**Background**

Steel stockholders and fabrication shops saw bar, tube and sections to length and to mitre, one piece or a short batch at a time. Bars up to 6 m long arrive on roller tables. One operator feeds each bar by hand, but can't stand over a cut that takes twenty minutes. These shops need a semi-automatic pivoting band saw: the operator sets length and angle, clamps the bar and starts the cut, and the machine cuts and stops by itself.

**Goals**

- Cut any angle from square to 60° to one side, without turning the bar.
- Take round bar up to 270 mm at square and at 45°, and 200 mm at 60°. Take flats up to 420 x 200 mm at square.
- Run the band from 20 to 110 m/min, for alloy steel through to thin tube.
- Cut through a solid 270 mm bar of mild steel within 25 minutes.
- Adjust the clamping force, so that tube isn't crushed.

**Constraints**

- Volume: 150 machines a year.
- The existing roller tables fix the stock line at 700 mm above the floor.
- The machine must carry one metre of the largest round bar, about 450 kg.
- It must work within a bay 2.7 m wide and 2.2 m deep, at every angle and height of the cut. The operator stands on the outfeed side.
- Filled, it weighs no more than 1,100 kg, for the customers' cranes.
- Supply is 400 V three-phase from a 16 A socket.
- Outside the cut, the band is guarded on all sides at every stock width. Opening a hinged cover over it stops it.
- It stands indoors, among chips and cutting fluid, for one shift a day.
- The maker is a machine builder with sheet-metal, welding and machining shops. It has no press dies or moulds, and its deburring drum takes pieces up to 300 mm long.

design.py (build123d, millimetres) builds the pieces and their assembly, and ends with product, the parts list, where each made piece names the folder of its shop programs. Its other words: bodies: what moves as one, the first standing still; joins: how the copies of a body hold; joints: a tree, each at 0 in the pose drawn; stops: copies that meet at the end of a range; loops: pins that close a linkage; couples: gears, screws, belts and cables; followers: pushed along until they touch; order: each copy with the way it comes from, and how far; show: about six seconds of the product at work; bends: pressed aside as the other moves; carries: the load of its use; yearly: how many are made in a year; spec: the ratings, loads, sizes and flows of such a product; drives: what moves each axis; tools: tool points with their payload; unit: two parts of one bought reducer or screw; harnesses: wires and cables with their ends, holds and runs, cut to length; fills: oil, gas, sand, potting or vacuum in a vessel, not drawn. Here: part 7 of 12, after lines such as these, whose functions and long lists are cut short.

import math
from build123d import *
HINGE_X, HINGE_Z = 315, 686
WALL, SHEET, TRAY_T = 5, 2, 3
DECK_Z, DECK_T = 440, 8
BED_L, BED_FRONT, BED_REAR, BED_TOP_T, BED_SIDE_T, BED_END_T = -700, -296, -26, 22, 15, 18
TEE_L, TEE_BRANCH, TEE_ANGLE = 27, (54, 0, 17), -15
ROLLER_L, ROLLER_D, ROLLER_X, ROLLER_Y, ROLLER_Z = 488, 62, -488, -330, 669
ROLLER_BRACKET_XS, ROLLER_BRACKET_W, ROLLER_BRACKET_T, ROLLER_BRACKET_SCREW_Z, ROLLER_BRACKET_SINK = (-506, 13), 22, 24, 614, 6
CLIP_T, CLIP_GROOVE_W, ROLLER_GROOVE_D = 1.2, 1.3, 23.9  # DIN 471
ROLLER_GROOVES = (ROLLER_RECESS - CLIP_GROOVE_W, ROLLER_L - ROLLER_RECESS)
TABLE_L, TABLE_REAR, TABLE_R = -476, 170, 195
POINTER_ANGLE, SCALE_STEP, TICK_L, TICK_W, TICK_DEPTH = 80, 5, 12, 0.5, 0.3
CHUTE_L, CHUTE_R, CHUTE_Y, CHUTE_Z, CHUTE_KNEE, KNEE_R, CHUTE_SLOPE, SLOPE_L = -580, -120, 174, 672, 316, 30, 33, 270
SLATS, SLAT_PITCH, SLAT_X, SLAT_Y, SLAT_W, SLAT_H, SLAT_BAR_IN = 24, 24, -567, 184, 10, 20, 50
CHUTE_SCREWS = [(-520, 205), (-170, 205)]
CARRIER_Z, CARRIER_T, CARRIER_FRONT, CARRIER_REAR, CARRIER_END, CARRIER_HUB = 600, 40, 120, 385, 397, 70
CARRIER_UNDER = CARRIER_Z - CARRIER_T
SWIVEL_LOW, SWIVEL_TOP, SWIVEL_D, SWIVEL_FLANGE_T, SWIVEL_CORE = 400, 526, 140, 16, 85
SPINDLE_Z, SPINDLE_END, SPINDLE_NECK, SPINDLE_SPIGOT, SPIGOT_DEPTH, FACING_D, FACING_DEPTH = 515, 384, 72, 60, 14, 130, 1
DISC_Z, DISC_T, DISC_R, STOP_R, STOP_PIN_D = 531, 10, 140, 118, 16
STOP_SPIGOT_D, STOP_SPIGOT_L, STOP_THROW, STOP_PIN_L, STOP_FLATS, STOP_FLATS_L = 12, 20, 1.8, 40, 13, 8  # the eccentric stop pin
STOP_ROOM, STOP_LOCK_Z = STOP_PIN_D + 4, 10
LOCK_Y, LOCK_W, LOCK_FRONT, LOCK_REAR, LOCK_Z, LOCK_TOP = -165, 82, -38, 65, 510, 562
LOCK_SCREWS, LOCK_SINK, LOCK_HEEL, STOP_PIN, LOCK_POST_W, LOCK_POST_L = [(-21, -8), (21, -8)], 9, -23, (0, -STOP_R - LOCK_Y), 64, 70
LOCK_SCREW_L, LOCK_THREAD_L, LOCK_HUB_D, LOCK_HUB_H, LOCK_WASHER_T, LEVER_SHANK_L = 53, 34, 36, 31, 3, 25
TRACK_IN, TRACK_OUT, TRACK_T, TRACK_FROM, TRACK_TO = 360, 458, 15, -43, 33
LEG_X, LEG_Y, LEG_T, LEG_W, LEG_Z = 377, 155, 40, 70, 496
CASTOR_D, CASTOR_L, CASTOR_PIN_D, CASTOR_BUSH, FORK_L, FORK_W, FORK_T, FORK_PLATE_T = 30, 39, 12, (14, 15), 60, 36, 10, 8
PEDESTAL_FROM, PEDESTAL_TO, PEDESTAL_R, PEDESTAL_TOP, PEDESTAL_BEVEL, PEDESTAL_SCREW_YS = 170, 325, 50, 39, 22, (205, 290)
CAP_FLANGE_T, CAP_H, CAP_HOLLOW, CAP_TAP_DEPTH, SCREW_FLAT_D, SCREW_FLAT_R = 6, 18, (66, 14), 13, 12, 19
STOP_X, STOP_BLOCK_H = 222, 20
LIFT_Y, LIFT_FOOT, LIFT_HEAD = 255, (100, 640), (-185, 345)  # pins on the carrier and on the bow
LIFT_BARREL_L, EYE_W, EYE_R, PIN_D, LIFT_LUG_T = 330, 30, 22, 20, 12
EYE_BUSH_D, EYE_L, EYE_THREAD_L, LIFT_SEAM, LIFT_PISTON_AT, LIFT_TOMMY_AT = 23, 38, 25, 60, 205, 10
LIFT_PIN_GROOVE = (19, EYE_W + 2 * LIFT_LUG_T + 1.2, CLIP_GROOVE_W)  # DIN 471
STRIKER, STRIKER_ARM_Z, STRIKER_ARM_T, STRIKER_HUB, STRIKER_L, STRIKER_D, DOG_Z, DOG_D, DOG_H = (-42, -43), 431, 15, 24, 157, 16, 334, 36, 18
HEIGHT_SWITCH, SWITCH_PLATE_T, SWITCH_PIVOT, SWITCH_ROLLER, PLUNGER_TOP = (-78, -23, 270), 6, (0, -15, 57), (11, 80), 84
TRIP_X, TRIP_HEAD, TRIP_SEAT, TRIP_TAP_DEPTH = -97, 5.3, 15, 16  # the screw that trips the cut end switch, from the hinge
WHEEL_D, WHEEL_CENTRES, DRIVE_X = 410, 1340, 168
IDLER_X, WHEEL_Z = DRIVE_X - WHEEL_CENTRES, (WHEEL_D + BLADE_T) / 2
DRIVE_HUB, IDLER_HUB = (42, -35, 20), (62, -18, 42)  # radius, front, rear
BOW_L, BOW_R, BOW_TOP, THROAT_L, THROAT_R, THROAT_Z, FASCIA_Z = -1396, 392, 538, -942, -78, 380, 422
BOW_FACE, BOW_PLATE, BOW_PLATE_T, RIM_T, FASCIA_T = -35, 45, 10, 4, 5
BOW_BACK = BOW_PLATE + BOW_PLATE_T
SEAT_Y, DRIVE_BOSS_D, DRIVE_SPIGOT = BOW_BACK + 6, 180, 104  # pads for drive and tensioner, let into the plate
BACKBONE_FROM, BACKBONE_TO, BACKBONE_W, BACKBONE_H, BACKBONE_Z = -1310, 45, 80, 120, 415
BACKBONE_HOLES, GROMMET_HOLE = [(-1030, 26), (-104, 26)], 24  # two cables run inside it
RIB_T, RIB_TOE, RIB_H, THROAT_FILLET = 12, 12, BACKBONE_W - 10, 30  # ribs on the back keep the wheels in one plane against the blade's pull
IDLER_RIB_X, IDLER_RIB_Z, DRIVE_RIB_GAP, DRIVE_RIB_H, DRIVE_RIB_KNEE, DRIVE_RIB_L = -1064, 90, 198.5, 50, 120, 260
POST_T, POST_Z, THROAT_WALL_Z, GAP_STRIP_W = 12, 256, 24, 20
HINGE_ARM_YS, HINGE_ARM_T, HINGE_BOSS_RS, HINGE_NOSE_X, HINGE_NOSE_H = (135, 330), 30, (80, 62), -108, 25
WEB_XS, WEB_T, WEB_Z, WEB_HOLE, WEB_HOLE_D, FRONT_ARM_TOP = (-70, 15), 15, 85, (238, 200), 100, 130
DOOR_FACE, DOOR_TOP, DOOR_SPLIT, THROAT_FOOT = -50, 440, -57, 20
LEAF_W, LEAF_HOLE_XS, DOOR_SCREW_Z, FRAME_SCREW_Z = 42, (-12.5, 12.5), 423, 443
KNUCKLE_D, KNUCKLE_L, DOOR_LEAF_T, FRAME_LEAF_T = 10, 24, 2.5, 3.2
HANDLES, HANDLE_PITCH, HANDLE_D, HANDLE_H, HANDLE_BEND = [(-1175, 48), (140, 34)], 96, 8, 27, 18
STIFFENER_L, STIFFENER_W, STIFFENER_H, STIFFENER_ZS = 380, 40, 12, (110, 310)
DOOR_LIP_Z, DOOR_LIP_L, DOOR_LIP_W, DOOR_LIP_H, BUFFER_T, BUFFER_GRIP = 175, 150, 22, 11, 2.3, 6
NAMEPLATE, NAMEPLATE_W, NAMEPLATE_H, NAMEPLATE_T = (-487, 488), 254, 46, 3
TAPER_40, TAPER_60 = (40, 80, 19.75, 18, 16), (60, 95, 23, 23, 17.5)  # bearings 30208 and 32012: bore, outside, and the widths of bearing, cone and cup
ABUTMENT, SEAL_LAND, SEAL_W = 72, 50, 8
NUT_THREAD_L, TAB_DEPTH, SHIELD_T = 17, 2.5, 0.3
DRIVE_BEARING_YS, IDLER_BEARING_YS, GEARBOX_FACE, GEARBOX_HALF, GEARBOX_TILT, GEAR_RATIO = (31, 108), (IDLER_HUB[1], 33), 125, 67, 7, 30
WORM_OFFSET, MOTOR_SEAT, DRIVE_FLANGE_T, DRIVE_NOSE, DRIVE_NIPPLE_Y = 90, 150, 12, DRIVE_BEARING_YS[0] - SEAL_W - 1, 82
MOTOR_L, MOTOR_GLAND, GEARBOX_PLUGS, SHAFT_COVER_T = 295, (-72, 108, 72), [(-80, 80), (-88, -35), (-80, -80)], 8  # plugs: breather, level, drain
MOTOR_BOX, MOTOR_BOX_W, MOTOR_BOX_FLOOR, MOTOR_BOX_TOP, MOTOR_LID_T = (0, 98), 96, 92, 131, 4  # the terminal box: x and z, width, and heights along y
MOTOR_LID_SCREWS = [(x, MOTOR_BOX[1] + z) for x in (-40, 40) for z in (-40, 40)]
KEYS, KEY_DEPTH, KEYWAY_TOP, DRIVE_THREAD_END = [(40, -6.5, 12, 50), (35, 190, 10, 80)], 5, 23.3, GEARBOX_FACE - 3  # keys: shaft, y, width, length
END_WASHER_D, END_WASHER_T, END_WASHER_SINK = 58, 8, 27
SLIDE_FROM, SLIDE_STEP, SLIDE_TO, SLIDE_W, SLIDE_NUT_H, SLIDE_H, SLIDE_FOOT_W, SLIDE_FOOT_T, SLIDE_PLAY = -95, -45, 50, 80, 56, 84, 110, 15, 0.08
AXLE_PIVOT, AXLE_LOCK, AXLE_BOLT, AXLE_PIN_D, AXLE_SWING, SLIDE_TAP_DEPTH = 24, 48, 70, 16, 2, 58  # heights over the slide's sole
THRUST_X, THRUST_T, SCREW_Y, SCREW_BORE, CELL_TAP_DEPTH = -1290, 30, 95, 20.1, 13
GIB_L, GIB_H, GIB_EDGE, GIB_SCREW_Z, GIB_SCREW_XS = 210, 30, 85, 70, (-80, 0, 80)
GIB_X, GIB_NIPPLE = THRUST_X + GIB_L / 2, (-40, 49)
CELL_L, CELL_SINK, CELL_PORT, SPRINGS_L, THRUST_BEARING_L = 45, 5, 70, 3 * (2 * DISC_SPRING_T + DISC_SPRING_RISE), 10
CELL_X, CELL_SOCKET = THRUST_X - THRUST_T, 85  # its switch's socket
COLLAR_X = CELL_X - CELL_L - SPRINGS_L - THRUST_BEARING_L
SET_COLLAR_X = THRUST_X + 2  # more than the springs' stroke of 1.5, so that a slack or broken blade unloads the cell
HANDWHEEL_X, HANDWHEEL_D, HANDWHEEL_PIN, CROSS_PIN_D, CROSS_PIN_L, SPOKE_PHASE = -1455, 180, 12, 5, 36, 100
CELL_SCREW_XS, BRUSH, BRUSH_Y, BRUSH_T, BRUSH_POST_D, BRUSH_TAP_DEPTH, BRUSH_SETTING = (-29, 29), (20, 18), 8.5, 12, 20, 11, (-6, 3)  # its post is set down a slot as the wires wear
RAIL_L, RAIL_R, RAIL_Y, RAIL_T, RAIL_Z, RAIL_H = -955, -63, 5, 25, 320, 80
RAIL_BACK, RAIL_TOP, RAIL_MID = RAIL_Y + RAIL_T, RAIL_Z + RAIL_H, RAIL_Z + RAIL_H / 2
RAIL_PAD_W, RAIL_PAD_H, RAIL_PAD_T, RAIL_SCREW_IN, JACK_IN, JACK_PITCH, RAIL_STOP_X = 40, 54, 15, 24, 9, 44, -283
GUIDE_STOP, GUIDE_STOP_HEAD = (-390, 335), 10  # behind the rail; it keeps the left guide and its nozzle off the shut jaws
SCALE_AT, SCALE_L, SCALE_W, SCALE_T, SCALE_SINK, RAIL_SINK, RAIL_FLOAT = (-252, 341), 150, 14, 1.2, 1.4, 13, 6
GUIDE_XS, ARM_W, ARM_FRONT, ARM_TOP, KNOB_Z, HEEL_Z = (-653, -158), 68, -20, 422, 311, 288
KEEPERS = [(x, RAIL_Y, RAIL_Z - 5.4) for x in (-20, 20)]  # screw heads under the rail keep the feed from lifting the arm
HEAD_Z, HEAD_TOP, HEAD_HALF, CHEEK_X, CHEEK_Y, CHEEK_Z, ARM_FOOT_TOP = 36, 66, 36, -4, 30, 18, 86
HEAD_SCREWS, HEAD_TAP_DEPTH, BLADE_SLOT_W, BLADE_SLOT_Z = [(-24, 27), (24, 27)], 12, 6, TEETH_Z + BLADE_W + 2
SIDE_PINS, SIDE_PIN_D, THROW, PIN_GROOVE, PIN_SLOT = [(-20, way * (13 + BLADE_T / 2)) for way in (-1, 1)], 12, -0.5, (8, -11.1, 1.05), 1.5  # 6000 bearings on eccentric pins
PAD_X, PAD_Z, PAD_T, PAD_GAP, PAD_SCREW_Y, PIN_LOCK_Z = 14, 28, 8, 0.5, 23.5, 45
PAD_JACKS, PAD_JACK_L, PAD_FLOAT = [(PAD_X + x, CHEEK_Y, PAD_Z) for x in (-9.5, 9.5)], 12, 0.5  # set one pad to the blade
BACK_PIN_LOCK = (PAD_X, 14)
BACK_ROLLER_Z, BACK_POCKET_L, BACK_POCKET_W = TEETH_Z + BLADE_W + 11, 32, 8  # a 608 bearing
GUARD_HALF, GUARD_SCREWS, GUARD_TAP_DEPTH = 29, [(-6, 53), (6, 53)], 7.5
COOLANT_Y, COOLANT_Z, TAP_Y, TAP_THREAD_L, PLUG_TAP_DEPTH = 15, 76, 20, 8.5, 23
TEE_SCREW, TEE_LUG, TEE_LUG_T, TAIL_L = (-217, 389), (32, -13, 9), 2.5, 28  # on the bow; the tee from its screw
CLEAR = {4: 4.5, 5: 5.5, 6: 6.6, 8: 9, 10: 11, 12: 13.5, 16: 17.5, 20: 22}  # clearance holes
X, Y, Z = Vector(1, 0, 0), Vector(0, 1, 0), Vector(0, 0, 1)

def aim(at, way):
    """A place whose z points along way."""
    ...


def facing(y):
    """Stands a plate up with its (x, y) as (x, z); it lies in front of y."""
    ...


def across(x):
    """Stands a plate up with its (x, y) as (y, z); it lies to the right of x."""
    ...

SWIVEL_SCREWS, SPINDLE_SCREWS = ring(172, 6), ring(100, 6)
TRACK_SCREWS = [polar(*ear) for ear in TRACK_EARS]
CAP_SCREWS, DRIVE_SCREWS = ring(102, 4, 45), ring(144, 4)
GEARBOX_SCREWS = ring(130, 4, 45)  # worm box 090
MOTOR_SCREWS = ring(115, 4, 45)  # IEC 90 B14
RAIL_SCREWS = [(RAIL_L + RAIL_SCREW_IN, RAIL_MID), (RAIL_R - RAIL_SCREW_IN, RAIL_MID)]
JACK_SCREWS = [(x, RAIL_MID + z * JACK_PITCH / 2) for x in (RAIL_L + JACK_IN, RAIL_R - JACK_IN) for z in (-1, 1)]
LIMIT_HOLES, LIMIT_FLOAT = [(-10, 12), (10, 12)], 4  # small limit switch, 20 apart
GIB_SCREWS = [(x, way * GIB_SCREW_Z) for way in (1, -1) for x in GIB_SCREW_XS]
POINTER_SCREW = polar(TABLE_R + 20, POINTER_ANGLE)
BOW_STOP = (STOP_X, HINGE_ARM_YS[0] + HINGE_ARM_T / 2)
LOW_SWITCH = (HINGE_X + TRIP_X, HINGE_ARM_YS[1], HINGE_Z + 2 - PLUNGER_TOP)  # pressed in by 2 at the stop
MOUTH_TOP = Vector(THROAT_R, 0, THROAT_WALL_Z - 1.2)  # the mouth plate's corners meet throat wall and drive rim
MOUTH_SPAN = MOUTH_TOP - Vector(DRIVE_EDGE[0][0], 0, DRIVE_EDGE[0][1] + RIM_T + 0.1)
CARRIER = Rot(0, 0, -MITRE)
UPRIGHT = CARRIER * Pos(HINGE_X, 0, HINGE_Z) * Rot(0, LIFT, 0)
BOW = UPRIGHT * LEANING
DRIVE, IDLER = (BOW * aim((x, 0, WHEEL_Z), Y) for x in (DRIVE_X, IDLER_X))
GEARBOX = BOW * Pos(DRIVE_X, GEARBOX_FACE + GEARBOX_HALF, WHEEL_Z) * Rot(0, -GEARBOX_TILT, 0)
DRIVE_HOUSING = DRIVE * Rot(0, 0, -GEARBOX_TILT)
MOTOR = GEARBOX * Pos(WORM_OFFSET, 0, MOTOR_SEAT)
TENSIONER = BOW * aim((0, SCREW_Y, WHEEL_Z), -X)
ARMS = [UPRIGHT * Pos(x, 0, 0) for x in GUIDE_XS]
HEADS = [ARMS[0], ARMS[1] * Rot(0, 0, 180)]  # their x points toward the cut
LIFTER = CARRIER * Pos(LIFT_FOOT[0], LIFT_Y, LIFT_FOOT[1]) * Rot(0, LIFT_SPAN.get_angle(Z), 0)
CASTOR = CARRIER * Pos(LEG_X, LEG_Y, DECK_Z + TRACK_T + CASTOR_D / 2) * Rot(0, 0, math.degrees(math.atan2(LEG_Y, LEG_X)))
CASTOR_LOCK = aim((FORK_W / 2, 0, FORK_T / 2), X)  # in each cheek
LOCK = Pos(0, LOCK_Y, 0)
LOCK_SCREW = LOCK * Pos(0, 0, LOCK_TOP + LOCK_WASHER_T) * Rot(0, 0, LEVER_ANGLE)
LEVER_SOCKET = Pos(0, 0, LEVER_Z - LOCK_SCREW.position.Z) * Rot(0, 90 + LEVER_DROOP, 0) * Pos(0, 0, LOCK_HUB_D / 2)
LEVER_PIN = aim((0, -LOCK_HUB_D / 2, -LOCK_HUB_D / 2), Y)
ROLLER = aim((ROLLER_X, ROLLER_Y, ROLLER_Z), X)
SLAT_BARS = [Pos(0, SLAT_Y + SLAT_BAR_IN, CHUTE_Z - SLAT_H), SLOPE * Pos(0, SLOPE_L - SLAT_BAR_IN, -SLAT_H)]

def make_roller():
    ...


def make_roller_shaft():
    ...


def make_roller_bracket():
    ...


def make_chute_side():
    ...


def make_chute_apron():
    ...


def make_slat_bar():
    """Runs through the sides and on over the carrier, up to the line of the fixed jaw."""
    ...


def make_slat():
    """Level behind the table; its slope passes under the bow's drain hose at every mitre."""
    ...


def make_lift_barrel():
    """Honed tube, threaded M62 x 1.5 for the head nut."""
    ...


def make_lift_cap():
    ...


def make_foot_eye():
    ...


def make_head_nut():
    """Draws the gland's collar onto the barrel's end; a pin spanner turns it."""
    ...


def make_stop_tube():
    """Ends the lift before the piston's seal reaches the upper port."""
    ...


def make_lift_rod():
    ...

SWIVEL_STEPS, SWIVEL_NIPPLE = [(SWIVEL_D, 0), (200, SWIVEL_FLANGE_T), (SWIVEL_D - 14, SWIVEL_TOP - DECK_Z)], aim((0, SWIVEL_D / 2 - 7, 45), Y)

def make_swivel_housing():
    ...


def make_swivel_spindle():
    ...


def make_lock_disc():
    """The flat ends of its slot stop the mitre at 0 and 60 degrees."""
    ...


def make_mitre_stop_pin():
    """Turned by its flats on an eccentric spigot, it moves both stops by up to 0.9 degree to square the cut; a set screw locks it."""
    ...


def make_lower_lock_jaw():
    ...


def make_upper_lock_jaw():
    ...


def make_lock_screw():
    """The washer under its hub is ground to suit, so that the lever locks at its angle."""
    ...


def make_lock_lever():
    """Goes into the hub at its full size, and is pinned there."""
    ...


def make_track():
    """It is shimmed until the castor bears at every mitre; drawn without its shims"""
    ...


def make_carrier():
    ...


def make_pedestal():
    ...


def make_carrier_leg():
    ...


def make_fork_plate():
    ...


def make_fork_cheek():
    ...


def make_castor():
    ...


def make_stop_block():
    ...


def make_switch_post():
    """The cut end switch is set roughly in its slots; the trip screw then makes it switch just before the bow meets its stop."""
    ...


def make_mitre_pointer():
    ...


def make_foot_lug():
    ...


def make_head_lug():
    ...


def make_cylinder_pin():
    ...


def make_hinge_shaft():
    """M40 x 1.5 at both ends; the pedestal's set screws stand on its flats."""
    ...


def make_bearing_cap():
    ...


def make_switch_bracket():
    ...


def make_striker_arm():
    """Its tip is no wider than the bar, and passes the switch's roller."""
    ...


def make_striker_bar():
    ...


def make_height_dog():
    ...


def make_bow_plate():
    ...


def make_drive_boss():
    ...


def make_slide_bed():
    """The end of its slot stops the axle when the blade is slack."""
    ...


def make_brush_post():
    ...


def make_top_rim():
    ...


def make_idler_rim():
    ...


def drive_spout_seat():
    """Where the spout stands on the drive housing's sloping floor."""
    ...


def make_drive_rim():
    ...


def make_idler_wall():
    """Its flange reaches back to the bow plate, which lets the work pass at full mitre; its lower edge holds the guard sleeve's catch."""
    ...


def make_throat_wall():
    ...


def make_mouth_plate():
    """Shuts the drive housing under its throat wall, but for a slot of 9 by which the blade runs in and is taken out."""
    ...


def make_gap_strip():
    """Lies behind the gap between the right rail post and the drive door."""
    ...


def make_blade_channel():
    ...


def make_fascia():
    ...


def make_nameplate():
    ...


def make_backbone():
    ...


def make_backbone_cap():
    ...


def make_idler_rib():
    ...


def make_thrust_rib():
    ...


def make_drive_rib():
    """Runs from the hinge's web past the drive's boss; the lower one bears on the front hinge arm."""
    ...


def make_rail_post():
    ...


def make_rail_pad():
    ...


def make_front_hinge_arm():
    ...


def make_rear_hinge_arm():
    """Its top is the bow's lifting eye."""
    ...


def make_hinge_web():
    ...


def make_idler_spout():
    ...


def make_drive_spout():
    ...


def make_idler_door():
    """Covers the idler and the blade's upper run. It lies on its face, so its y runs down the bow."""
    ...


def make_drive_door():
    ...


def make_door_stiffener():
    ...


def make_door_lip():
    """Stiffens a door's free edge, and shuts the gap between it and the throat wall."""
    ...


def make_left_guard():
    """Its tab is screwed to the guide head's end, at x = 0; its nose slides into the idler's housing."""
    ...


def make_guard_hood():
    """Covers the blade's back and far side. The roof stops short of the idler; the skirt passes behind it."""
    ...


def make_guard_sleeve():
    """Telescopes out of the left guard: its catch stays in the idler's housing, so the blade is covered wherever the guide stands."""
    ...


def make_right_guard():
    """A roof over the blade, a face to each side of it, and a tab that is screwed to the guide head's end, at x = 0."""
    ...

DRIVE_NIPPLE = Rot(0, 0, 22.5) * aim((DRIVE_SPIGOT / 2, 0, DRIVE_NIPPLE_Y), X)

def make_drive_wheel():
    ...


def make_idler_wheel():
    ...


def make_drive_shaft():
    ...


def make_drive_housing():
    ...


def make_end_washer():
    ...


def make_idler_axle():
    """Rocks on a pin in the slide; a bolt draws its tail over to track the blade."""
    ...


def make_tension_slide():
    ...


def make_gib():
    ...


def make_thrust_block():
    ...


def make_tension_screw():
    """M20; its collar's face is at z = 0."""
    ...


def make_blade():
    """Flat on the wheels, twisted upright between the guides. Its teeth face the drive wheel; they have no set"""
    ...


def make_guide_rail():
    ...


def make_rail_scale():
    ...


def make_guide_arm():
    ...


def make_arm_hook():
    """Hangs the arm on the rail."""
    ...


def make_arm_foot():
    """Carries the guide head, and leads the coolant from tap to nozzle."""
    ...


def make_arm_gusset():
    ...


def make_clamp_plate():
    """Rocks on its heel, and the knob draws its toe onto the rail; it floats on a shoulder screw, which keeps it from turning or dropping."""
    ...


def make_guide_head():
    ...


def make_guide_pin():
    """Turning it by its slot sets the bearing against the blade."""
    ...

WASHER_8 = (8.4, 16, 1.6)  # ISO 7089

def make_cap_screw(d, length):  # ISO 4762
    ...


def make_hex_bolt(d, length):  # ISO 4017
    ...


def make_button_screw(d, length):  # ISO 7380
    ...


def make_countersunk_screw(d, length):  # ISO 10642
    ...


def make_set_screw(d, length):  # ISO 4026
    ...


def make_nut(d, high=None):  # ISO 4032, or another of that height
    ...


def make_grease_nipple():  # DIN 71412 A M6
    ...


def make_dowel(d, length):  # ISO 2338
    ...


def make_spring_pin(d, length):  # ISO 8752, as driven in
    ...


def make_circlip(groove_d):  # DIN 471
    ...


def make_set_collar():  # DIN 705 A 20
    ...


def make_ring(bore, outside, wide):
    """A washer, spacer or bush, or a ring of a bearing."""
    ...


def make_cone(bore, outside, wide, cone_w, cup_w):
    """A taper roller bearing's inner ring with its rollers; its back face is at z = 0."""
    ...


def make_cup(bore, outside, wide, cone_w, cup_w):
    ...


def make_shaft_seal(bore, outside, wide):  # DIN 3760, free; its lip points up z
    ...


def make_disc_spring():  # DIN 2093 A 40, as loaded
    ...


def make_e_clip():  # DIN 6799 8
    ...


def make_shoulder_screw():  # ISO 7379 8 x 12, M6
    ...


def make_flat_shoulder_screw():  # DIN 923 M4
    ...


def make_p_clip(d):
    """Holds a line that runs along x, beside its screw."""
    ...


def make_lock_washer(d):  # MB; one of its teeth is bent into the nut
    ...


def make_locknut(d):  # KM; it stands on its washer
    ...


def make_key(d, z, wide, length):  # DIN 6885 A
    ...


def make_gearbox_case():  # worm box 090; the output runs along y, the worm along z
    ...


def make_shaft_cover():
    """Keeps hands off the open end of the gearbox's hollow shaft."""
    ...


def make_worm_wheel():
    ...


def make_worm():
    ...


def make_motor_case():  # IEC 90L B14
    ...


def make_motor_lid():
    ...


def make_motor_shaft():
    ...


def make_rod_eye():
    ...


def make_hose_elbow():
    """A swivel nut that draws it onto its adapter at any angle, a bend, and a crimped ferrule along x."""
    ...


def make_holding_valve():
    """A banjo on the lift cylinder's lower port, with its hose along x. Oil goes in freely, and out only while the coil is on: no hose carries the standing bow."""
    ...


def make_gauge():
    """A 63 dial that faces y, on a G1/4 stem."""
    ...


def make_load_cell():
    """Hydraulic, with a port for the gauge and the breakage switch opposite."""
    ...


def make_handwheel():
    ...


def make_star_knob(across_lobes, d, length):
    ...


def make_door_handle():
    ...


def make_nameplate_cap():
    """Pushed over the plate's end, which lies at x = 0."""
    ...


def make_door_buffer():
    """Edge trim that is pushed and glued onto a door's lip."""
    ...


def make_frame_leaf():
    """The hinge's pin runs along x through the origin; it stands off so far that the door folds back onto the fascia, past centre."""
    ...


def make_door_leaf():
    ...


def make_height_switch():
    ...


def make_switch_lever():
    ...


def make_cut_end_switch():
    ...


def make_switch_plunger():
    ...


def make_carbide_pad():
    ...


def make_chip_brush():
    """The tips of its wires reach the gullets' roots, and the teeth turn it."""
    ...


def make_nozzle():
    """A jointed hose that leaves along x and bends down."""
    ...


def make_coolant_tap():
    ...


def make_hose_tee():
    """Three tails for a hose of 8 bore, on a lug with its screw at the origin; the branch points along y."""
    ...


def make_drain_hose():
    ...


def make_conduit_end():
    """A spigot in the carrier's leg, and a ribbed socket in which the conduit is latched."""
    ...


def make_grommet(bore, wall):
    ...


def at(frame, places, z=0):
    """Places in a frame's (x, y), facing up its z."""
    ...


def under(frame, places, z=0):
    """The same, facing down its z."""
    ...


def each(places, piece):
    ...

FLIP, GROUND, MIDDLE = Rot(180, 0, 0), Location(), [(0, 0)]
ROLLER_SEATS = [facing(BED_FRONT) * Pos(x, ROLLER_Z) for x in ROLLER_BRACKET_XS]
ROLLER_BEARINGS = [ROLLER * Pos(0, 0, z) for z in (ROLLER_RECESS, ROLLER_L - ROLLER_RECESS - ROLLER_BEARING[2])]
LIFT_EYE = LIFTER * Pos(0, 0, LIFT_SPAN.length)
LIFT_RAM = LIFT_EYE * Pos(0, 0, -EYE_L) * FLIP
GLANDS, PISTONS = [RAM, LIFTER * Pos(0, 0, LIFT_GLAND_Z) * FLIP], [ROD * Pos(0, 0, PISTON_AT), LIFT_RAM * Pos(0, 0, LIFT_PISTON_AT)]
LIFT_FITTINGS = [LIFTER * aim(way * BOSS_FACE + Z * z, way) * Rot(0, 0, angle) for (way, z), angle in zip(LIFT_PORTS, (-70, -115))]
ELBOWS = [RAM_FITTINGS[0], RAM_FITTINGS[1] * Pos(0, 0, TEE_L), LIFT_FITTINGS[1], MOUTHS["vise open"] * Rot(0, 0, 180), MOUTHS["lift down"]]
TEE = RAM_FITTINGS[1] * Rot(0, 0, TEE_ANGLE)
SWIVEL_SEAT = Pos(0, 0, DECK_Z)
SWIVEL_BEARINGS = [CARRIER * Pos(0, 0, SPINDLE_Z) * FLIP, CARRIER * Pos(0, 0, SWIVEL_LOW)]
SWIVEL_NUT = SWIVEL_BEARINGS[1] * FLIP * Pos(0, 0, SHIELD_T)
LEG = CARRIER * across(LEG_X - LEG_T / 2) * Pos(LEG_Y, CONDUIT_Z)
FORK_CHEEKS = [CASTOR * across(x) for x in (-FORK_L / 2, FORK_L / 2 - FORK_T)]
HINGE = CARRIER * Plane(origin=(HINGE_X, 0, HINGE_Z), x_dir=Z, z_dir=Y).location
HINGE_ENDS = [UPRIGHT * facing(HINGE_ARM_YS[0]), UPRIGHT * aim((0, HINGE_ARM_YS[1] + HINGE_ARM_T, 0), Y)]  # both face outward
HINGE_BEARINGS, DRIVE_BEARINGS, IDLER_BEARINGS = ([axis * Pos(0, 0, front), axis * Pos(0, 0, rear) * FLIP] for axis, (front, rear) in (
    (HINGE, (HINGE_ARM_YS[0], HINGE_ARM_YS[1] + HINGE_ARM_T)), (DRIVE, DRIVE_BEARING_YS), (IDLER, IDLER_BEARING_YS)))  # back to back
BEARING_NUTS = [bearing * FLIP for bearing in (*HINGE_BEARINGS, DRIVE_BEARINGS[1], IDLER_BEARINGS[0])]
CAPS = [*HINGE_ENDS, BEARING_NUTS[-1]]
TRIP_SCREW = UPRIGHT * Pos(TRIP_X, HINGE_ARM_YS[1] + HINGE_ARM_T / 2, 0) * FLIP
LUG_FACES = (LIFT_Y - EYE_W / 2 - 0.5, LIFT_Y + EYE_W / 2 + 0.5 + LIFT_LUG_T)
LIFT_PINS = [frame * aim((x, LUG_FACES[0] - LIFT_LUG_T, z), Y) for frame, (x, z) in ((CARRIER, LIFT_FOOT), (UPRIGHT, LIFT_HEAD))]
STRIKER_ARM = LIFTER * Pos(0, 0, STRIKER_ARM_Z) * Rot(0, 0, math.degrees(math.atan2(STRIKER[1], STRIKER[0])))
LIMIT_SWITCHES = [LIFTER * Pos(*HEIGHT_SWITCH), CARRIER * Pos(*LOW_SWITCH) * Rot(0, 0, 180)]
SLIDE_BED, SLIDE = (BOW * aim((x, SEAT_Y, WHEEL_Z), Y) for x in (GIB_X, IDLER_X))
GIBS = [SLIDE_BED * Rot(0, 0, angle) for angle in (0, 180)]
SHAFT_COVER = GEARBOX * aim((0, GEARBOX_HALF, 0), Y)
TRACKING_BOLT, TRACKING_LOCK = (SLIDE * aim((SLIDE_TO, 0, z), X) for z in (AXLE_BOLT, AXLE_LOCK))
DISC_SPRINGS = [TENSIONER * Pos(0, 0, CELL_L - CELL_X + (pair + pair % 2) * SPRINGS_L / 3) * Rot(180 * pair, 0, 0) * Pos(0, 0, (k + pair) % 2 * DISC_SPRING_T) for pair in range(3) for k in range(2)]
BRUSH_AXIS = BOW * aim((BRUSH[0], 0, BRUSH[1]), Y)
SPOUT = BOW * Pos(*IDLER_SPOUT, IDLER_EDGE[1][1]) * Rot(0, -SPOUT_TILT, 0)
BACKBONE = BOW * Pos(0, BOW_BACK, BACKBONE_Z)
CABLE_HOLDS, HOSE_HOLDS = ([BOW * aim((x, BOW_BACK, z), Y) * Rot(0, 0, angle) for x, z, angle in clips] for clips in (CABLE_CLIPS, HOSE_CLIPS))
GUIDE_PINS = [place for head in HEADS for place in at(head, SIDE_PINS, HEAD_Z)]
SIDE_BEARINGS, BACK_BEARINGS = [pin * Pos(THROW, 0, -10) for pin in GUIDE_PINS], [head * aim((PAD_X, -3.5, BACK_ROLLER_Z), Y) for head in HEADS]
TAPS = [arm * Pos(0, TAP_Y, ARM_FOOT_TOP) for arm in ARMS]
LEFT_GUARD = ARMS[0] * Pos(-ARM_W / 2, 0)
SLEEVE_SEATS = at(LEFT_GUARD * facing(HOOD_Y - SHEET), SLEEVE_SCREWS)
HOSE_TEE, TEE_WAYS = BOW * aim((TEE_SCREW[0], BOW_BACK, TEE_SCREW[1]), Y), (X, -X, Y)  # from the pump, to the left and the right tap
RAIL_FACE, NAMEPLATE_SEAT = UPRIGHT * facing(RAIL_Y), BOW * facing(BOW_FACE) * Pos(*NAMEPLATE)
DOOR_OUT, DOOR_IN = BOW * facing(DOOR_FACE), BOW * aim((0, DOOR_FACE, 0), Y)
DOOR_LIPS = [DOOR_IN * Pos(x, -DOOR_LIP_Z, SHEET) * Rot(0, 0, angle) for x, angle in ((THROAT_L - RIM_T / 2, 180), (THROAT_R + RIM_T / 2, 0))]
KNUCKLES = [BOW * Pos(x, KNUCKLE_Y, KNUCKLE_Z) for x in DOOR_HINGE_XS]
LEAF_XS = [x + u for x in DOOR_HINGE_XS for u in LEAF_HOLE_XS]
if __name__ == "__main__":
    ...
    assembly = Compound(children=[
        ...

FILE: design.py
        *each(ELBOWS, make_hose_elbow()),  # Hose elbow
        TEE * Pos(*TEE_BRANCH) * Rot(0, 90, 0) * Rot(0, 0, 180) * make_gauge(),  # Pressure gauge
        ROLLER * make_roller(),  # Roller-1
        ROLLER * make_roller_shaft(),  # Roller shaft-1
        *each(ROLLER_BEARINGS, make_ring(25, 32, 12)),  # Roller bearing inner
        *each(ROLLER_BEARINGS, make_ring(32.1, 47, 12)),  # Roller bearing outer
        *each([ROLLER * Pos(0, 0, z + (CLIP_GROOVE_W - CLIP_T) / 2) for z in ROLLER_GROOVES], make_circlip(ROLLER_GROOVE_D)),  # Roller circlip
        *each(ROLLER_SEATS, make_roller_bracket()),  # Roller bracket
        *each([seat * Pos(0, ROLLER_BRACKET_SCREW_Z - ROLLER_Z, ROLLER_BRACKET_T - ROLLER_BRACKET_SINK) for seat in ROLLER_SEATS], make_cap_screw(8, 30)),  # Socket screw M8x30
        *each([seat * Pos(0, 0, 2 * (BED_FRONT - ROLLER_Y) - ROLLER_BRACKET_T) for seat in ROLLER_SEATS], make_cap_screw(8, 55)),  # Roller screw

        SWIVEL_SEAT * make_swivel_housing(),  # Swivel housing-1
        Pos(0, 0, SWIVEL_TOP) * FLIP * make_shaft_seal(SPINDLE_NECK, TAPER_60[1], 10),  # Swivel seal-1
        *each([SWIVEL_SEAT * SWIVEL_NIPPLE, DRIVE_HOUSING * DRIVE_NIPPLE, *(cap * Pos(0, 0, CAP_H) for cap in CAPS)], make_grease_nipple()),  # Grease nipple
        *each(at(GROUND, SWIVEL_SCREWS, DECK_Z + SWIVEL_FLANGE_T), make_cap_screw(8, 25)),  # Socket screw M8x25
        *each(SWIVEL_BEARINGS, make_cone(*TAPER_60)),  # Swivel cone
        *each(SWIVEL_BEARINGS, make_cup(*TAPER_60)),  # Swivel cup
        CARRIER * Pos(0, 0, SPINDLE_Z) * make_swivel_spindle(),  # Swivel spindle-1
        SWIVEL_BEARINGS[1] * FLIP * make_ring(TAPER_60[0], TAPER_60[1] - 1, SHIELD_T),  # Grease shield-1
        SWIVEL_NUT * make_lock_washer(60),  # Swivel lock washer-1
        SWIVEL_NUT * make_locknut(60),  # Swivel nut-1
        CARRIER * Pos(0, 0, DISC_Z) * make_lock_disc(),  # Lock disc-1
        *each(at(CARRIER, SPINDLE_SCREWS, CARRIER_Z - CLEAR[10]), make_cap_screw(10, 60)),  # Spindle screw
        LOCK * Pos(0, 0, LOCK_Z) * make_lower_lock_jaw(),  # Lower lock jaw-1
        *each(at(LOCK, LOCK_SCREWS, DISC_Z - LOCK_SINK), make_cap_screw(8, 30)),  # Socket screw M8x30
        Pos(0, -STOP_R, DISC_Z) * Rot(0, 0, 90) * make_mitre_stop_pin(),  # Mitre stop pin-1
        aim((STOP_SPIGOT_D / 2 + 20, -STOP_R, LOCK_Z + STOP_LOCK_Z), X) * make_set_screw(8, 20),  # Set screw M8x20
        LOCK * Pos(0, 0, DISC_Z + DISC_T) * make_upper_lock_jaw(),  # Upper lock jaw-1
        LOCK * Pos(0, 0, LOCK_TOP) * make_ring(17, 30, LOCK_WASHER_T),  # Lever washer-1
        LOCK_SCREW * make_lock_screw(),  # Lock screw-1
        LOCK_SCREW * LEVER_SOCKET * make_lock_lever(),  # Lock lever-1
        LOCK_SCREW * LEVER_SOCKET * LEVER_PIN * make_spring_pin(CROSS_PIN_D, CROSS_PIN_L),  # Cross pin
        Pos(0, 0, DECK_Z) * make_track(),  # Track-1
        *each(at(GROUND, TRACK_SCREWS, DECK_Z + TRACK_T), make_ring(*WASHER_8)),  # Washer M8
        *each(at(GROUND, TRACK_SCREWS, DECK_Z + TRACK_T + WASHER_8[2]), make_cap_screw(8, 25)),  # Socket screw M8x25
        CARRIER * Pos(0, 0, CARRIER_UNDER) * make_carrier(),  # Carrier-1
        CARRIER * facing(PEDESTAL_TO) * Pos(HINGE_X, HINGE_Z) * make_pedestal(),  # Pedestal-1
        LEG * make_carrier_leg(),  # Carrier leg-1
        LEG * make_conduit_end(),  # Conduit end-1
        LEG * aim((LEG_W / 2, 0, LEG_T / 2), X) * make_set_screw(6, 10),  # Set screw M6x10
        CASTOR * Pos(0, 0, LEG_Z - FORK_PLATE_T - CASTOR.position.Z) * make_fork_plate(),  # Fork plate-1
        *each(FORK_CHEEKS, make_fork_cheek()),  # Fork cheek
        CASTOR * across(0) * make_castor(),  # Castor-1
        *each([CASTOR * across(x) for x in (-CASTOR_L / 2, CASTOR_L / 2 - CASTOR_BUSH[1])], make_ring(CASTOR_PIN_D + 0.05, *CASTOR_BUSH)),  # Castor bush
        CASTOR * across(-FORK_L / 2) * make_dowel(CASTOR_PIN_D, FORK_L),  # Castor pin-1
        *each([cheek * CASTOR_LOCK for cheek in FORK_CHEEKS], make_set_screw(4, 12)),  # Set screw M4x12
        CARRIER * Pos(*BOW_STOP, CARRIER_Z) * make_stop_block(),  # Stop block-1
        CARRIER * Pos(*BOW_STOP, HINGE_Z - 7.5) * make_hex_bolt(12, 75),  # Stop bolt-1
        CARRIER * Pos(*BOW_STOP, CARRIER_Z + STOP_BLOCK_H) * make_nut(12),  # Stop nut-1
        CARRIER * facing(LOW_SWITCH[1]) * Pos(LOW_SWITCH[0], LOW_SWITCH[2]) * make_switch_post(),  # Switch post-1
        CARRIER * Rot(0, 0, POINTER_ANGLE) * Pos(TABLE_R + 1, 0, CARRIER_Z) * make_mitre_pointer(),  # Mitre pointer-1
        CARRIER * Pos(*POINTER_SCREW, CARRIER_Z + SHEET) * make_cap_screw(6, 12),  # Socket screw M6x12
        *each([CARRIER * facing(y) * Pos(*LIFT_FOOT) for y in LUG_FACES], make_foot_lug()),  # Foot lug
        *each([across(x) for x in (CHUTE_L - WALL, CHUTE_R)], make_chute_side()),  # Chute side
        Pos(0, CHUTE_Y, DECK_Z) * make_chute_apron(),  # Chute apron-1
        *each(SLAT_BARS, make_slat_bar()),  # Slat bar
        *each([across(SLAT_X + k * SLAT_PITCH) for k in range(SLATS)], make_slat()),  # Slat
        *each(at(GROUND, CHUTE_SCREWS, DECK_Z + TRAY_T), make_ring(*WASHER_8)),  # Washer M8
        *each(at(GROUND, CHUTE_SCREWS, DECK_Z + TRAY_T + WASHER_8[2]), make_hex_bolt(8, 16)),  # Hex bolt M8x16

        HINGE * make_hinge_shaft(),  # Hinge shaft-1
        *each([CARRIER * Pos(HINGE_X, y, HINGE_Z + PEDESTAL_TOP) for y in PEDESTAL_SCREW_YS], make_set_screw(10, 20)),  # Set screw M10x20
        *each(HINGE_BEARINGS, make_cone(*TAPER_40)),  # Bearing cone
        *each(HINGE_BEARINGS, make_cup(*TAPER_40)),  # Bearing cup
        *each([end * Pos(0, 0, -HINGE_ARM_T) for end in HINGE_ENDS], make_shaft_seal(TAPER_40[0], ABUTMENT, 7)),  # Hinge seal
        *each(BEARING_NUTS, make_lock_washer(40)),  # Lock washer
        *each(BEARING_NUTS, make_locknut(40)),  # Bearing nut
        *each(CAPS, make_bearing_cap()),  # Bearing cap
        *each([place for cap in CAPS for place in at(cap, CAP_SCREWS, CAP_FLANGE_T)], make_cap_screw(6, 16)),  # Socket screw M6x16
        LIFTER * make_lift_barrel(),  # Lift barrel-1
        LIFTER * make_lift_cap(),  # Lift cap-1
        LIFTER * facing(EYE_W / 2) * make_foot_eye(),  # Foot eye-1
        LIFTER * facing(EYE_W / 2) * make_ring(PIN_D, EYE_BUSH_D, EYE_W),  # Eye bush-1
        LIFTER * make_head_nut(),  # Head nut-1
        LIFT_FITTINGS[0] * make_holding_valve(),  # Holding valve-1
        LIFT_RAM * make_lift_rod(),  # Lift rod-1
        PISTONS[1] * FLIP * make_stop_tube(),  # Stop tube-1
        LIFT_EYE * make_rod_eye(),  # Rod eye-1
        *each(LIFT_PINS, make_cylinder_pin()),  # Cylinder pin
        *each([pin * Pos(0, 0, LIFT_PIN_GROOVE[1]) for pin in LIFT_PINS], make_circlip(LIFT_PIN_GROOVE[0])),  # Pin circlip
        LIFTER * facing(HEIGHT_SWITCH[1] + SWITCH_PLATE_T) * make_switch_bracket(),  # Switch bracket-1
        LIMIT_SWITCHES[0] * make_height_switch(),  # Height switch-1
        LIMIT_SWITCHES[0] * make_switch_lever(),  # Switch lever-1
        LIMIT_SWITCHES[1] * make_cut_end_switch(),  # Cut end switch-1
        LIMIT_SWITCHES[1] * make_switch_plunger(),  # Switch plunger-1
        *each([place for switch in LIMIT_SWITCHES for place in at(switch * facing(-30), LIMIT_HOLES)], make_cap_screw(4, 40)),  # Limit switch screw
        *each([place for switch in LIMIT_SWITCHES for place in under(switch * facing(SWITCH_PLATE_T), LIMIT_HOLES)], make_nut(4)),  # Nut M4
        STRIKER_ARM * make_striker_arm(),  # Striker arm-1
        STRIKER_ARM * aim((-STRIKER_HUB, 0, STRIKER_ARM_T / 2), -X) * make_set_screw(6, 10),  # Set screw M6x10
        LIFTER * Pos(*STRIKER, STRIKER_ARM_Z) * make_striker_bar(),  # Striker bar-1
        LIFTER * Pos(*STRIKER, DOG_Z) * make_height_dog(),  # Height dog-1
        LIFTER * Pos(*STRIKER, DOG_Z + DOG_H / 2) * aim((0, -STRIKER_D / 2 - 12, 0), -Y) * make_star_knob(20, 6, 12),  # Dog knob-1

        BOW * facing(BOW_BACK) * make_bow_plate(),  # Bow plate-1
        DRIVE_HOUSING * make_drive_boss(),  # Drive boss-1
        SLIDE_BED * make_slide_bed(),  # Slide bed-1
        BRUSH_AXIS * make_brush_post(),  # Brush post-1
        BOW * make_top_rim(),  # Top rim-1
        BOW * make_idler_rim(),  # Idler rim-1
        BOW * make_drive_rim(),  # Drive rim-1
        BOW * make_idler_wall(),  # Idler wall-1
        BOW * make_throat_wall(),  # Throat wall-1
        BOW * Pos(MOUTH_TOP) * Rot(0, -MOUTH_SPAN.get_angle(Z), 0) * across(0) * make_mouth_plate(),  # Mouth plate-1
        BOW * facing(DOOR_FACE + 2 * RIM_T) * Pos(THROAT_R + POST_T, 0) * make_gap_strip(),  # Gap strip-1
        BOW * Pos(0, 0, THROAT_Z) * make_blade_channel(),  # Blade channel-1
        BOW * facing(BOW_FACE + FASCIA_T) * make_fascia(),  # Fascia-1
        NAMEPLATE_SEAT * make_nameplate(),  # Nameplate-1
        *each([NAMEPLATE_SEAT * Rot(0, 0, angle) * Pos(NAMEPLATE_W / 2, 0) for angle in (0, 180)], make_nameplate_cap()),  # Nameplate cap
        BACKBONE * make_backbone(),  # Backbone-1
        *each(at(BACKBONE, BACKBONE_HOLES), make_grommet(13, WALL)),  # Wall grommet
        *each(CABLE_HOLDS, make_p_clip(6)),  # Cable clip
        *each(HOSE_HOLDS, make_p_clip(11)),  # Hose holder
        *each([*(hold * Pos(0, 0, CLIP_T) for hold in CABLE_HOLDS + HOSE_HOLDS), HOSE_TEE * Pos(0, 0, TEE_LUG_T)], make_button_screw(5, 10)),  # Button screw M5x10
        *each([BOW * across(x) * Pos(BOW_BACK, BACKBONE_Z) for x in (BACKBONE_FROM - RIM_T, BACKBONE_TO)], make_backbone_cap()),  # Backbone cap
        *each([BOW * across(x) for x in (THROAT_L - POST_T, THROAT_R)], make_rail_post()),  # Rail post
        *each([UPRIGHT * facing(RAIL_BACK + RAIL_PAD_T) * Pos(*p) * Rot(0, 0, angle) for p, angle in zip(RAIL_SCREWS, (0, 180))], make_rail_pad()),  # Rail pad
        HINGE_ENDS[0] * make_front_hinge_arm(),  # Front hinge arm-1
        HINGE_ENDS[1] * FLIP * make_rear_hinge_arm(),  # Rear hinge arm-1
        TRIP_SCREW * Pos(0, 0, -TRIP_HEAD) * make_hex_bolt(8, 20),  # Hex bolt M8x20
        TRIP_SCREW * Pos(0, 0, -TRIP_SEAT) * make_nut(8),  # Nut M8
        *each([UPRIGHT * across(x) for x in WEB_XS], make_hinge_web()),  # Hinge web
        BOW * across(IDLER_RIB_X) * Pos(BOW_BACK, 0) * make_idler_rib(),  # Idler rib-1
        BOW * across(THRUST_X - RIB_T) * Pos(BOW_BACK, 0) * make_thrust_rib(),  # Thrust rib-1
        *each([BOW * Pos(WEB_XS[1] + WEB_T, BOW_BACK, WHEEL_Z + way * (DRIVE_RIB_GAP + RIB_T) / 2) for way in (-1, 1)], make_drive_rib()),  # Drive rib
        *each([UPRIGHT * facing(y) * Pos(*LIFT_HEAD) for y in LUG_FACES], make_head_lug()),  # Head lug
        SPOUT * make_idler_spout(),  # Idler spout-1
        SPOUT * Pos(0, 0, -5) * make_drain_hose(),  # Drain hose-1
        BOW * drive_spout_seat() * make_drive_spout(),  # Drive spout-1

        DRIVE_HOUSING * make_drive_housing(),  # Drive housing-1
        *each(at(DRIVE_HOUSING, DRIVE_SCREWS, SEAT_Y + DRIVE_FLANGE_T), make_hex_bolt(10, 25)),  # Hex bolt M10x25
        *each(DRIVE_BEARINGS, make_cone(*TAPER_40)),  # Bearing cone
        *each(DRIVE_BEARINGS, make_cup(*TAPER_40)),  # Bearing cup
        DRIVE * make_drive_shaft(),  # Drive shaft-1
        *each([*at(DRIVE, MIDDLE, DRIVE_NOSE), *under(IDLER, MIDDLE, IDLER_HUB[2])], make_shaft_seal(SEAL_LAND, TAPER_40[1], SEAL_W)),  # Wheel seal
        DRIVE * make_key(*KEYS[0]),  # Wheel key-1
        DRIVE * make_key(*KEYS[1]),  # Gear key-1
        DRIVE * make_drive_wheel(),  # Drive wheel-1
        DRIVE * Pos(0, 0, DRIVE_HUB[1]) * FLIP * make_end_washer(),  # End washer-1
        DRIVE * Pos(0, 0, DRIVE_HUB[1] - END_WASHER_T) * FLIP * make_countersunk_screw(12, 35),  # End bolt-1
        GEARBOX * make_gearbox_case(),  # Gearbox case-1
        DRIVE * Pos(0, 0, GEARBOX_FACE + GEARBOX_HALF) * make_worm_wheel(),  # Worm wheel-1
        MOTOR * make_worm(),  # Worm-1
        *each(under(DRIVE_HOUSING, GEARBOX_SCREWS, GEARBOX_FACE - DRIVE_FLANGE_T), make_hex_bolt(10, 25)),  # Hex bolt M10x25
        SHAFT_COVER * make_shaft_cover(),  # Shaft cover-1
        *each(at(SHAFT_COVER, GEARBOX_SCREWS[::2], SHAFT_COVER_T), make_hex_bolt(10, 25)),  # Hex bolt M10x25
        MOTOR * make_motor_case(),  # Motor case-1
        MOTOR * make_motor_lid(),  # Motor lid-1
        *each(under(MOTOR * facing(MOTOR_BOX_TOP + MOTOR_LID_T), MOTOR_LID_SCREWS), make_button_screw(4, 8)),  # Button screw M4x8
        MOTOR * make_motor_shaft(),  # Motor shaft-1
        *each(under(MOTOR, MOTOR_SCREWS, -10), make_hex_bolt(8, 20)),  # Hex bolt M8x20
        IDLER * make_idler_wheel(),  # Idler wheel-1
        IDLER * make_idler_axle(),  # Idler axle-1
        *each(IDLER_BEARINGS, make_cone(*TAPER_40)),  # Bearing cone
        *each(IDLER_BEARINGS, make_cup(*TAPER_40)),  # Bearing cup
        SLIDE * make_tension_slide(),  # Tension slide-1
        SLIDE * aim((0, -SLIDE_W / 2, AXLE_PIVOT), Y) * make_dowel(AXLE_PIN_D, SLIDE_W),  # Axle pin-1
        TRACKING_BOLT * make_ring(13, 24, 2.5),  # Washer M12
        TRACKING_BOLT * Pos(0, 0, 2.5) * make_hex_bolt(12, 55),  # Tracking bolt-1
        TRACKING_LOCK * Pos(0, 0, 10) * make_set_screw(10, 35),  # Tracking lock screw-1
        TRACKING_LOCK * make_nut(10),  # Tracking lock nut-1
        *each(GIBS, make_gib()),  # Gib

        *each([gib * Pos(*GIB_NIPPLE, GIB_H) for gib in GIBS], make_grease_nipple()),  # Grease nipple
        *each(at(SLIDE_BED, GIB_SCREWS, GIB_H), make_cap_screw(10, 45)),  # Gib screw
        TENSIONER * Pos(0, 0, -THRUST_X) * make_thrust_block(),  # Thrust block-1
        TENSIONER * Pos(0, 0, -CELL_X) * make_load_cell(),  # Load cell-1
        *each([TENSIONER * Pos(x, 0, CELL_L - CELL_SINK - CELL_X) for x in CELL_SCREW_XS], make_cap_screw(6, 50)),  # Socket screw M6x50
        BOW * Pos(CELL_X - CELL_L / 2, SCREW_Y, WHEEL_Z + CELL_PORT) * make_gauge(),  # Pressure gauge
        *each(DISC_SPRINGS, make_disc_spring()),  # Disc spring
        TENSIONER * Pos(0, 0, -COLLAR_X - THRUST_BEARING_L) * make_ring(20.2, 35, THRUST_BEARING_L - 3),  # Thrust bearing-1
        TENSIONER * Pos(0, 0, -COLLAR_X) * FLIP * make_ring(20, 35, 3),  # Thrust washer-1
        TENSIONER * Pos(0, 0, -COLLAR_X) * make_tension_screw(),  # Tension screw-1
        TENSIONER * Pos(0, 0, -SET_COLLAR_X - 14) * make_set_collar(),  # Set collar-1
        TENSIONER * aim((20, 0, -SET_COLLAR_X - 7), X) * make_set_screw(6, 10),  # Set screw M6x10
        TENSIONER * Pos(0, 0, -HANDWHEEL_X) * make_handwheel(),  # Handwheel-1
        TENSIONER * aim((-CROSS_PIN_L / 2, 0, HANDWHEEL_PIN - HANDWHEEL_X), X) * make_spring_pin(CROSS_PIN_D, CROSS_PIN_L),  # Cross pin
        BOW * make_blade(),  # Blade-1
        BRUSH_AXIS * Pos(0, 0, BRUSH_Y + 0.1) * make_chip_brush(),  # Chip brush-1
        BRUSH_AXIS * Pos(0, 0, BRUSH_Y + BRUSH_T) * FLIP * make_shoulder_screw(),  # Brush screw-1
        BRUSH_AXIS * Pos(0, 0, BOW_BACK) * make_ring(*WASHER_8),  # Washer M8
        BRUSH_AXIS * Pos(0, 0, BOW_BACK + WASHER_8[2]) * make_hex_bolt(8, 20),  # Hex bolt M8x20

        UPRIGHT * facing(RAIL_BACK) * make_guide_rail(),  # Guide rail-1
        *each(at(RAIL_FACE, RAIL_SCREWS, -RAIL_SINK), make_cap_screw(12, 30)),  # Socket screw M12x30
        *each(at(RAIL_FACE, JACK_SCREWS, 20 - RAIL_T), make_set_screw(8, 20)),  # Set screw M8x20
        *each([RAIL_FACE * Pos(RAIL_STOP_X, RAIL_MID), RAIL_FACE * Pos(*GUIDE_STOP, -RAIL_T) * FLIP], make_cap_screw(6, 12)),  # Socket screw M6x12
        RAIL_FACE * Pos(*SCALE_AT, -SCALE_SINK) * make_rail_scale(),  # Rail scale-1
        *each(ARMS, make_guide_arm()),  # Guide arm
        *each(ARMS, make_arm_hook()),  # Arm hook
        *each(ARMS, make_arm_foot()),  # Arm foot
        *each([arm * facing(ARM_FRONT) * Pos(0, ARM_FOOT_TOP) for arm in ARMS], make_arm_gusset()),  # Arm gusset
        *each([arm * aim(p, Y) for arm in ARMS for p in KEEPERS], make_cap_screw(6, 12)),  # Socket screw M6x12
        *each([arm * Pos(0, 0, KNOB_Z) for arm in ARMS], make_clamp_plate()),  # Clamp plate
        *each([arm * aim((0, RAIL_Y, HEEL_Z), Y) for arm in ARMS], make_shoulder_screw()),  # Brush screw
        *each([arm * aim((0, ARM_FRONT, KNOB_Z), -Y) for arm in ARMS], make_star_knob(63, 12, 70)),  # Guide knob
        *each(HEADS, make_guide_head()),  # Guide head
        *each([place for arm in ARMS for place in at(arm, HEAD_SCREWS, ARM_FOOT_TOP)], make_cap_screw(8, 30)),  # Socket screw M8x30
        *each(GUIDE_PINS, make_guide_pin()),  # Guide pin
        *each(SIDE_BEARINGS, make_ring(10, 15.1, 8)),  # Side bearing inner
        *each(SIDE_BEARINGS, make_ring(15.2, 26, 8)),  # Side bearing outer
        *each([pin * Pos(THROW, 0, PIN_GROOVE[1]) for pin in GUIDE_PINS], make_e_clip()),  # Guide pin clip
        *each([head * aim((x, y + way * 16, PIN_LOCK_Z), Y * way) for head in HEADS for (x, y), way in zip(SIDE_PINS, (-1, 1))], make_set_screw(6, 10)),  # Set screw M6x10
        *each(BACK_BEARINGS, make_ring(8, 12.5, 7)),  # Back bearing inner
        *each(BACK_BEARINGS, make_ring(12.6, 22, 7)),  # Back bearing outer
        *each([head * aim((PAD_X, -30, BACK_ROLLER_Z), Y) for head in HEADS], make_dowel(8, 60)),  # Back bearing pin
        *each([head * Pos(*BACK_PIN_LOCK, BACK_ROLLER_Z + 14) for head in HEADS], make_set_screw(6, 10)),  # Set screw M6x10
        *each([head * aim((PAD_X, way * PAD_GAP, PAD_Z), Y * way) for head in HEADS for way in (-1, 1)], make_carbide_pad()),  # Carbide pad
        *each([head * aim((PAD_X, way * PAD_SCREW_Y, PAD_Z), Y * way) for head in HEADS for way in (-1, 1)], make_cap_screw(5, 20)),  # Socket screw M5x20
        *each([head * aim((x, PAD_GAP + PAD_T + PAD_JACK_L, z), Y) for head in HEADS for x, _, z in PAD_JACKS], make_set_screw(4, PAD_JACK_L)),  # Set screw M4x12
        *each([arm * Pos(0, COOLANT_Y, COOLANT_Z) * Rot(0, 0, angle) * Pos(ARM_W / 2, 0) for arm, angle in zip(ARMS, (0, 180))], make_nozzle()),  # Nozzle
        *each([arm * aim((way * ARM_W / 2, COOLANT_Y, COOLANT_Z), X * way) for arm, way in zip(ARMS, (-1, 1))], make_set_screw(10, 20)),  # Set screw M10x20
        *each(TAPS, make_coolant_tap()),  # Coolant tap
        HOSE_TEE * make_hose_tee(),  # Hose tee-1
        LEFT_GUARD * make_left_guard(),  # Left guard-1
        LEFT_GUARD * make_guard_hood(),  # Guard hood-1
        LEFT_GUARD * make_guard_sleeve(),  # Guard sleeve-1
        *each(SLEEVE_SEATS, make_flat_shoulder_screw()),  # Sleeve screw
        *each([seat * Pos(0, 0, -SHEET) * FLIP for seat in SLEEVE_SEATS], make_nut(4)),  # Nut M4
        ARMS[1] * Pos(ARM_W / 2, 0) * make_right_guard(),  # Right guard-1
        *each([place for head in HEADS for place in under(head * across(-ARM_W / 2 - SHEET), GUARD_SCREWS)], make_button_screw(5, 8)),  # Guard screw

        DOOR_IN * make_idler_door(),  # Idler door-1
        DOOR_IN * make_drive_door(),  # Drive door-1
        *each(at(DOOR_IN, [(x, -z) for x in (IDLER_X, DRIVE_X) for z in STIFFENER_ZS], SHEET), make_door_stiffener()),  # Door stiffener
        *each(DOOR_LIPS, make_door_lip()),  # Door lip
        *each([lip * Pos(0, 0, DOOR_LIP_H) for lip in DOOR_LIPS], make_door_buffer()),  # Door buffer
        *each(KNUCKLES, make_frame_leaf()),  # Frame leaf
        *each(KNUCKLES, make_door_leaf()),  # Door leaf
        *each([knuckle * across(-20) for knuckle in KNUCKLES], make_dowel(4, 40)),  # Leaf pin
        *each(at(BOW * facing(BOW_FACE - FRAME_LEAF_T), [(x, FRAME_SCREW_Z) for x in LEAF_XS]), make_countersunk_screw(5, 10)),  # Frame leaf screw
        *each(at(DOOR_OUT, [(x, DOOR_SCREW_Z) for x in LEAF_XS], DOOR_LEAF_T), make_button_screw(5, 10)),  # Button screw M5x10
        *each(under(DOOR_OUT, [(x, DOOR_SCREW_Z) for x in LEAF_XS], -SHEET), make_nut(5)),  # Door leaf nut
        *each(at(DOOR_OUT, HANDLES), make_door_handle()),  # Door handle
        *each(under(DOOR_OUT, [(x + u * HANDLE_PITCH / 2, z) for x, z in HANDLES for u in (-1, 1)], -SHEET), make_button_screw(4, 8)),  # Button screw M4x8
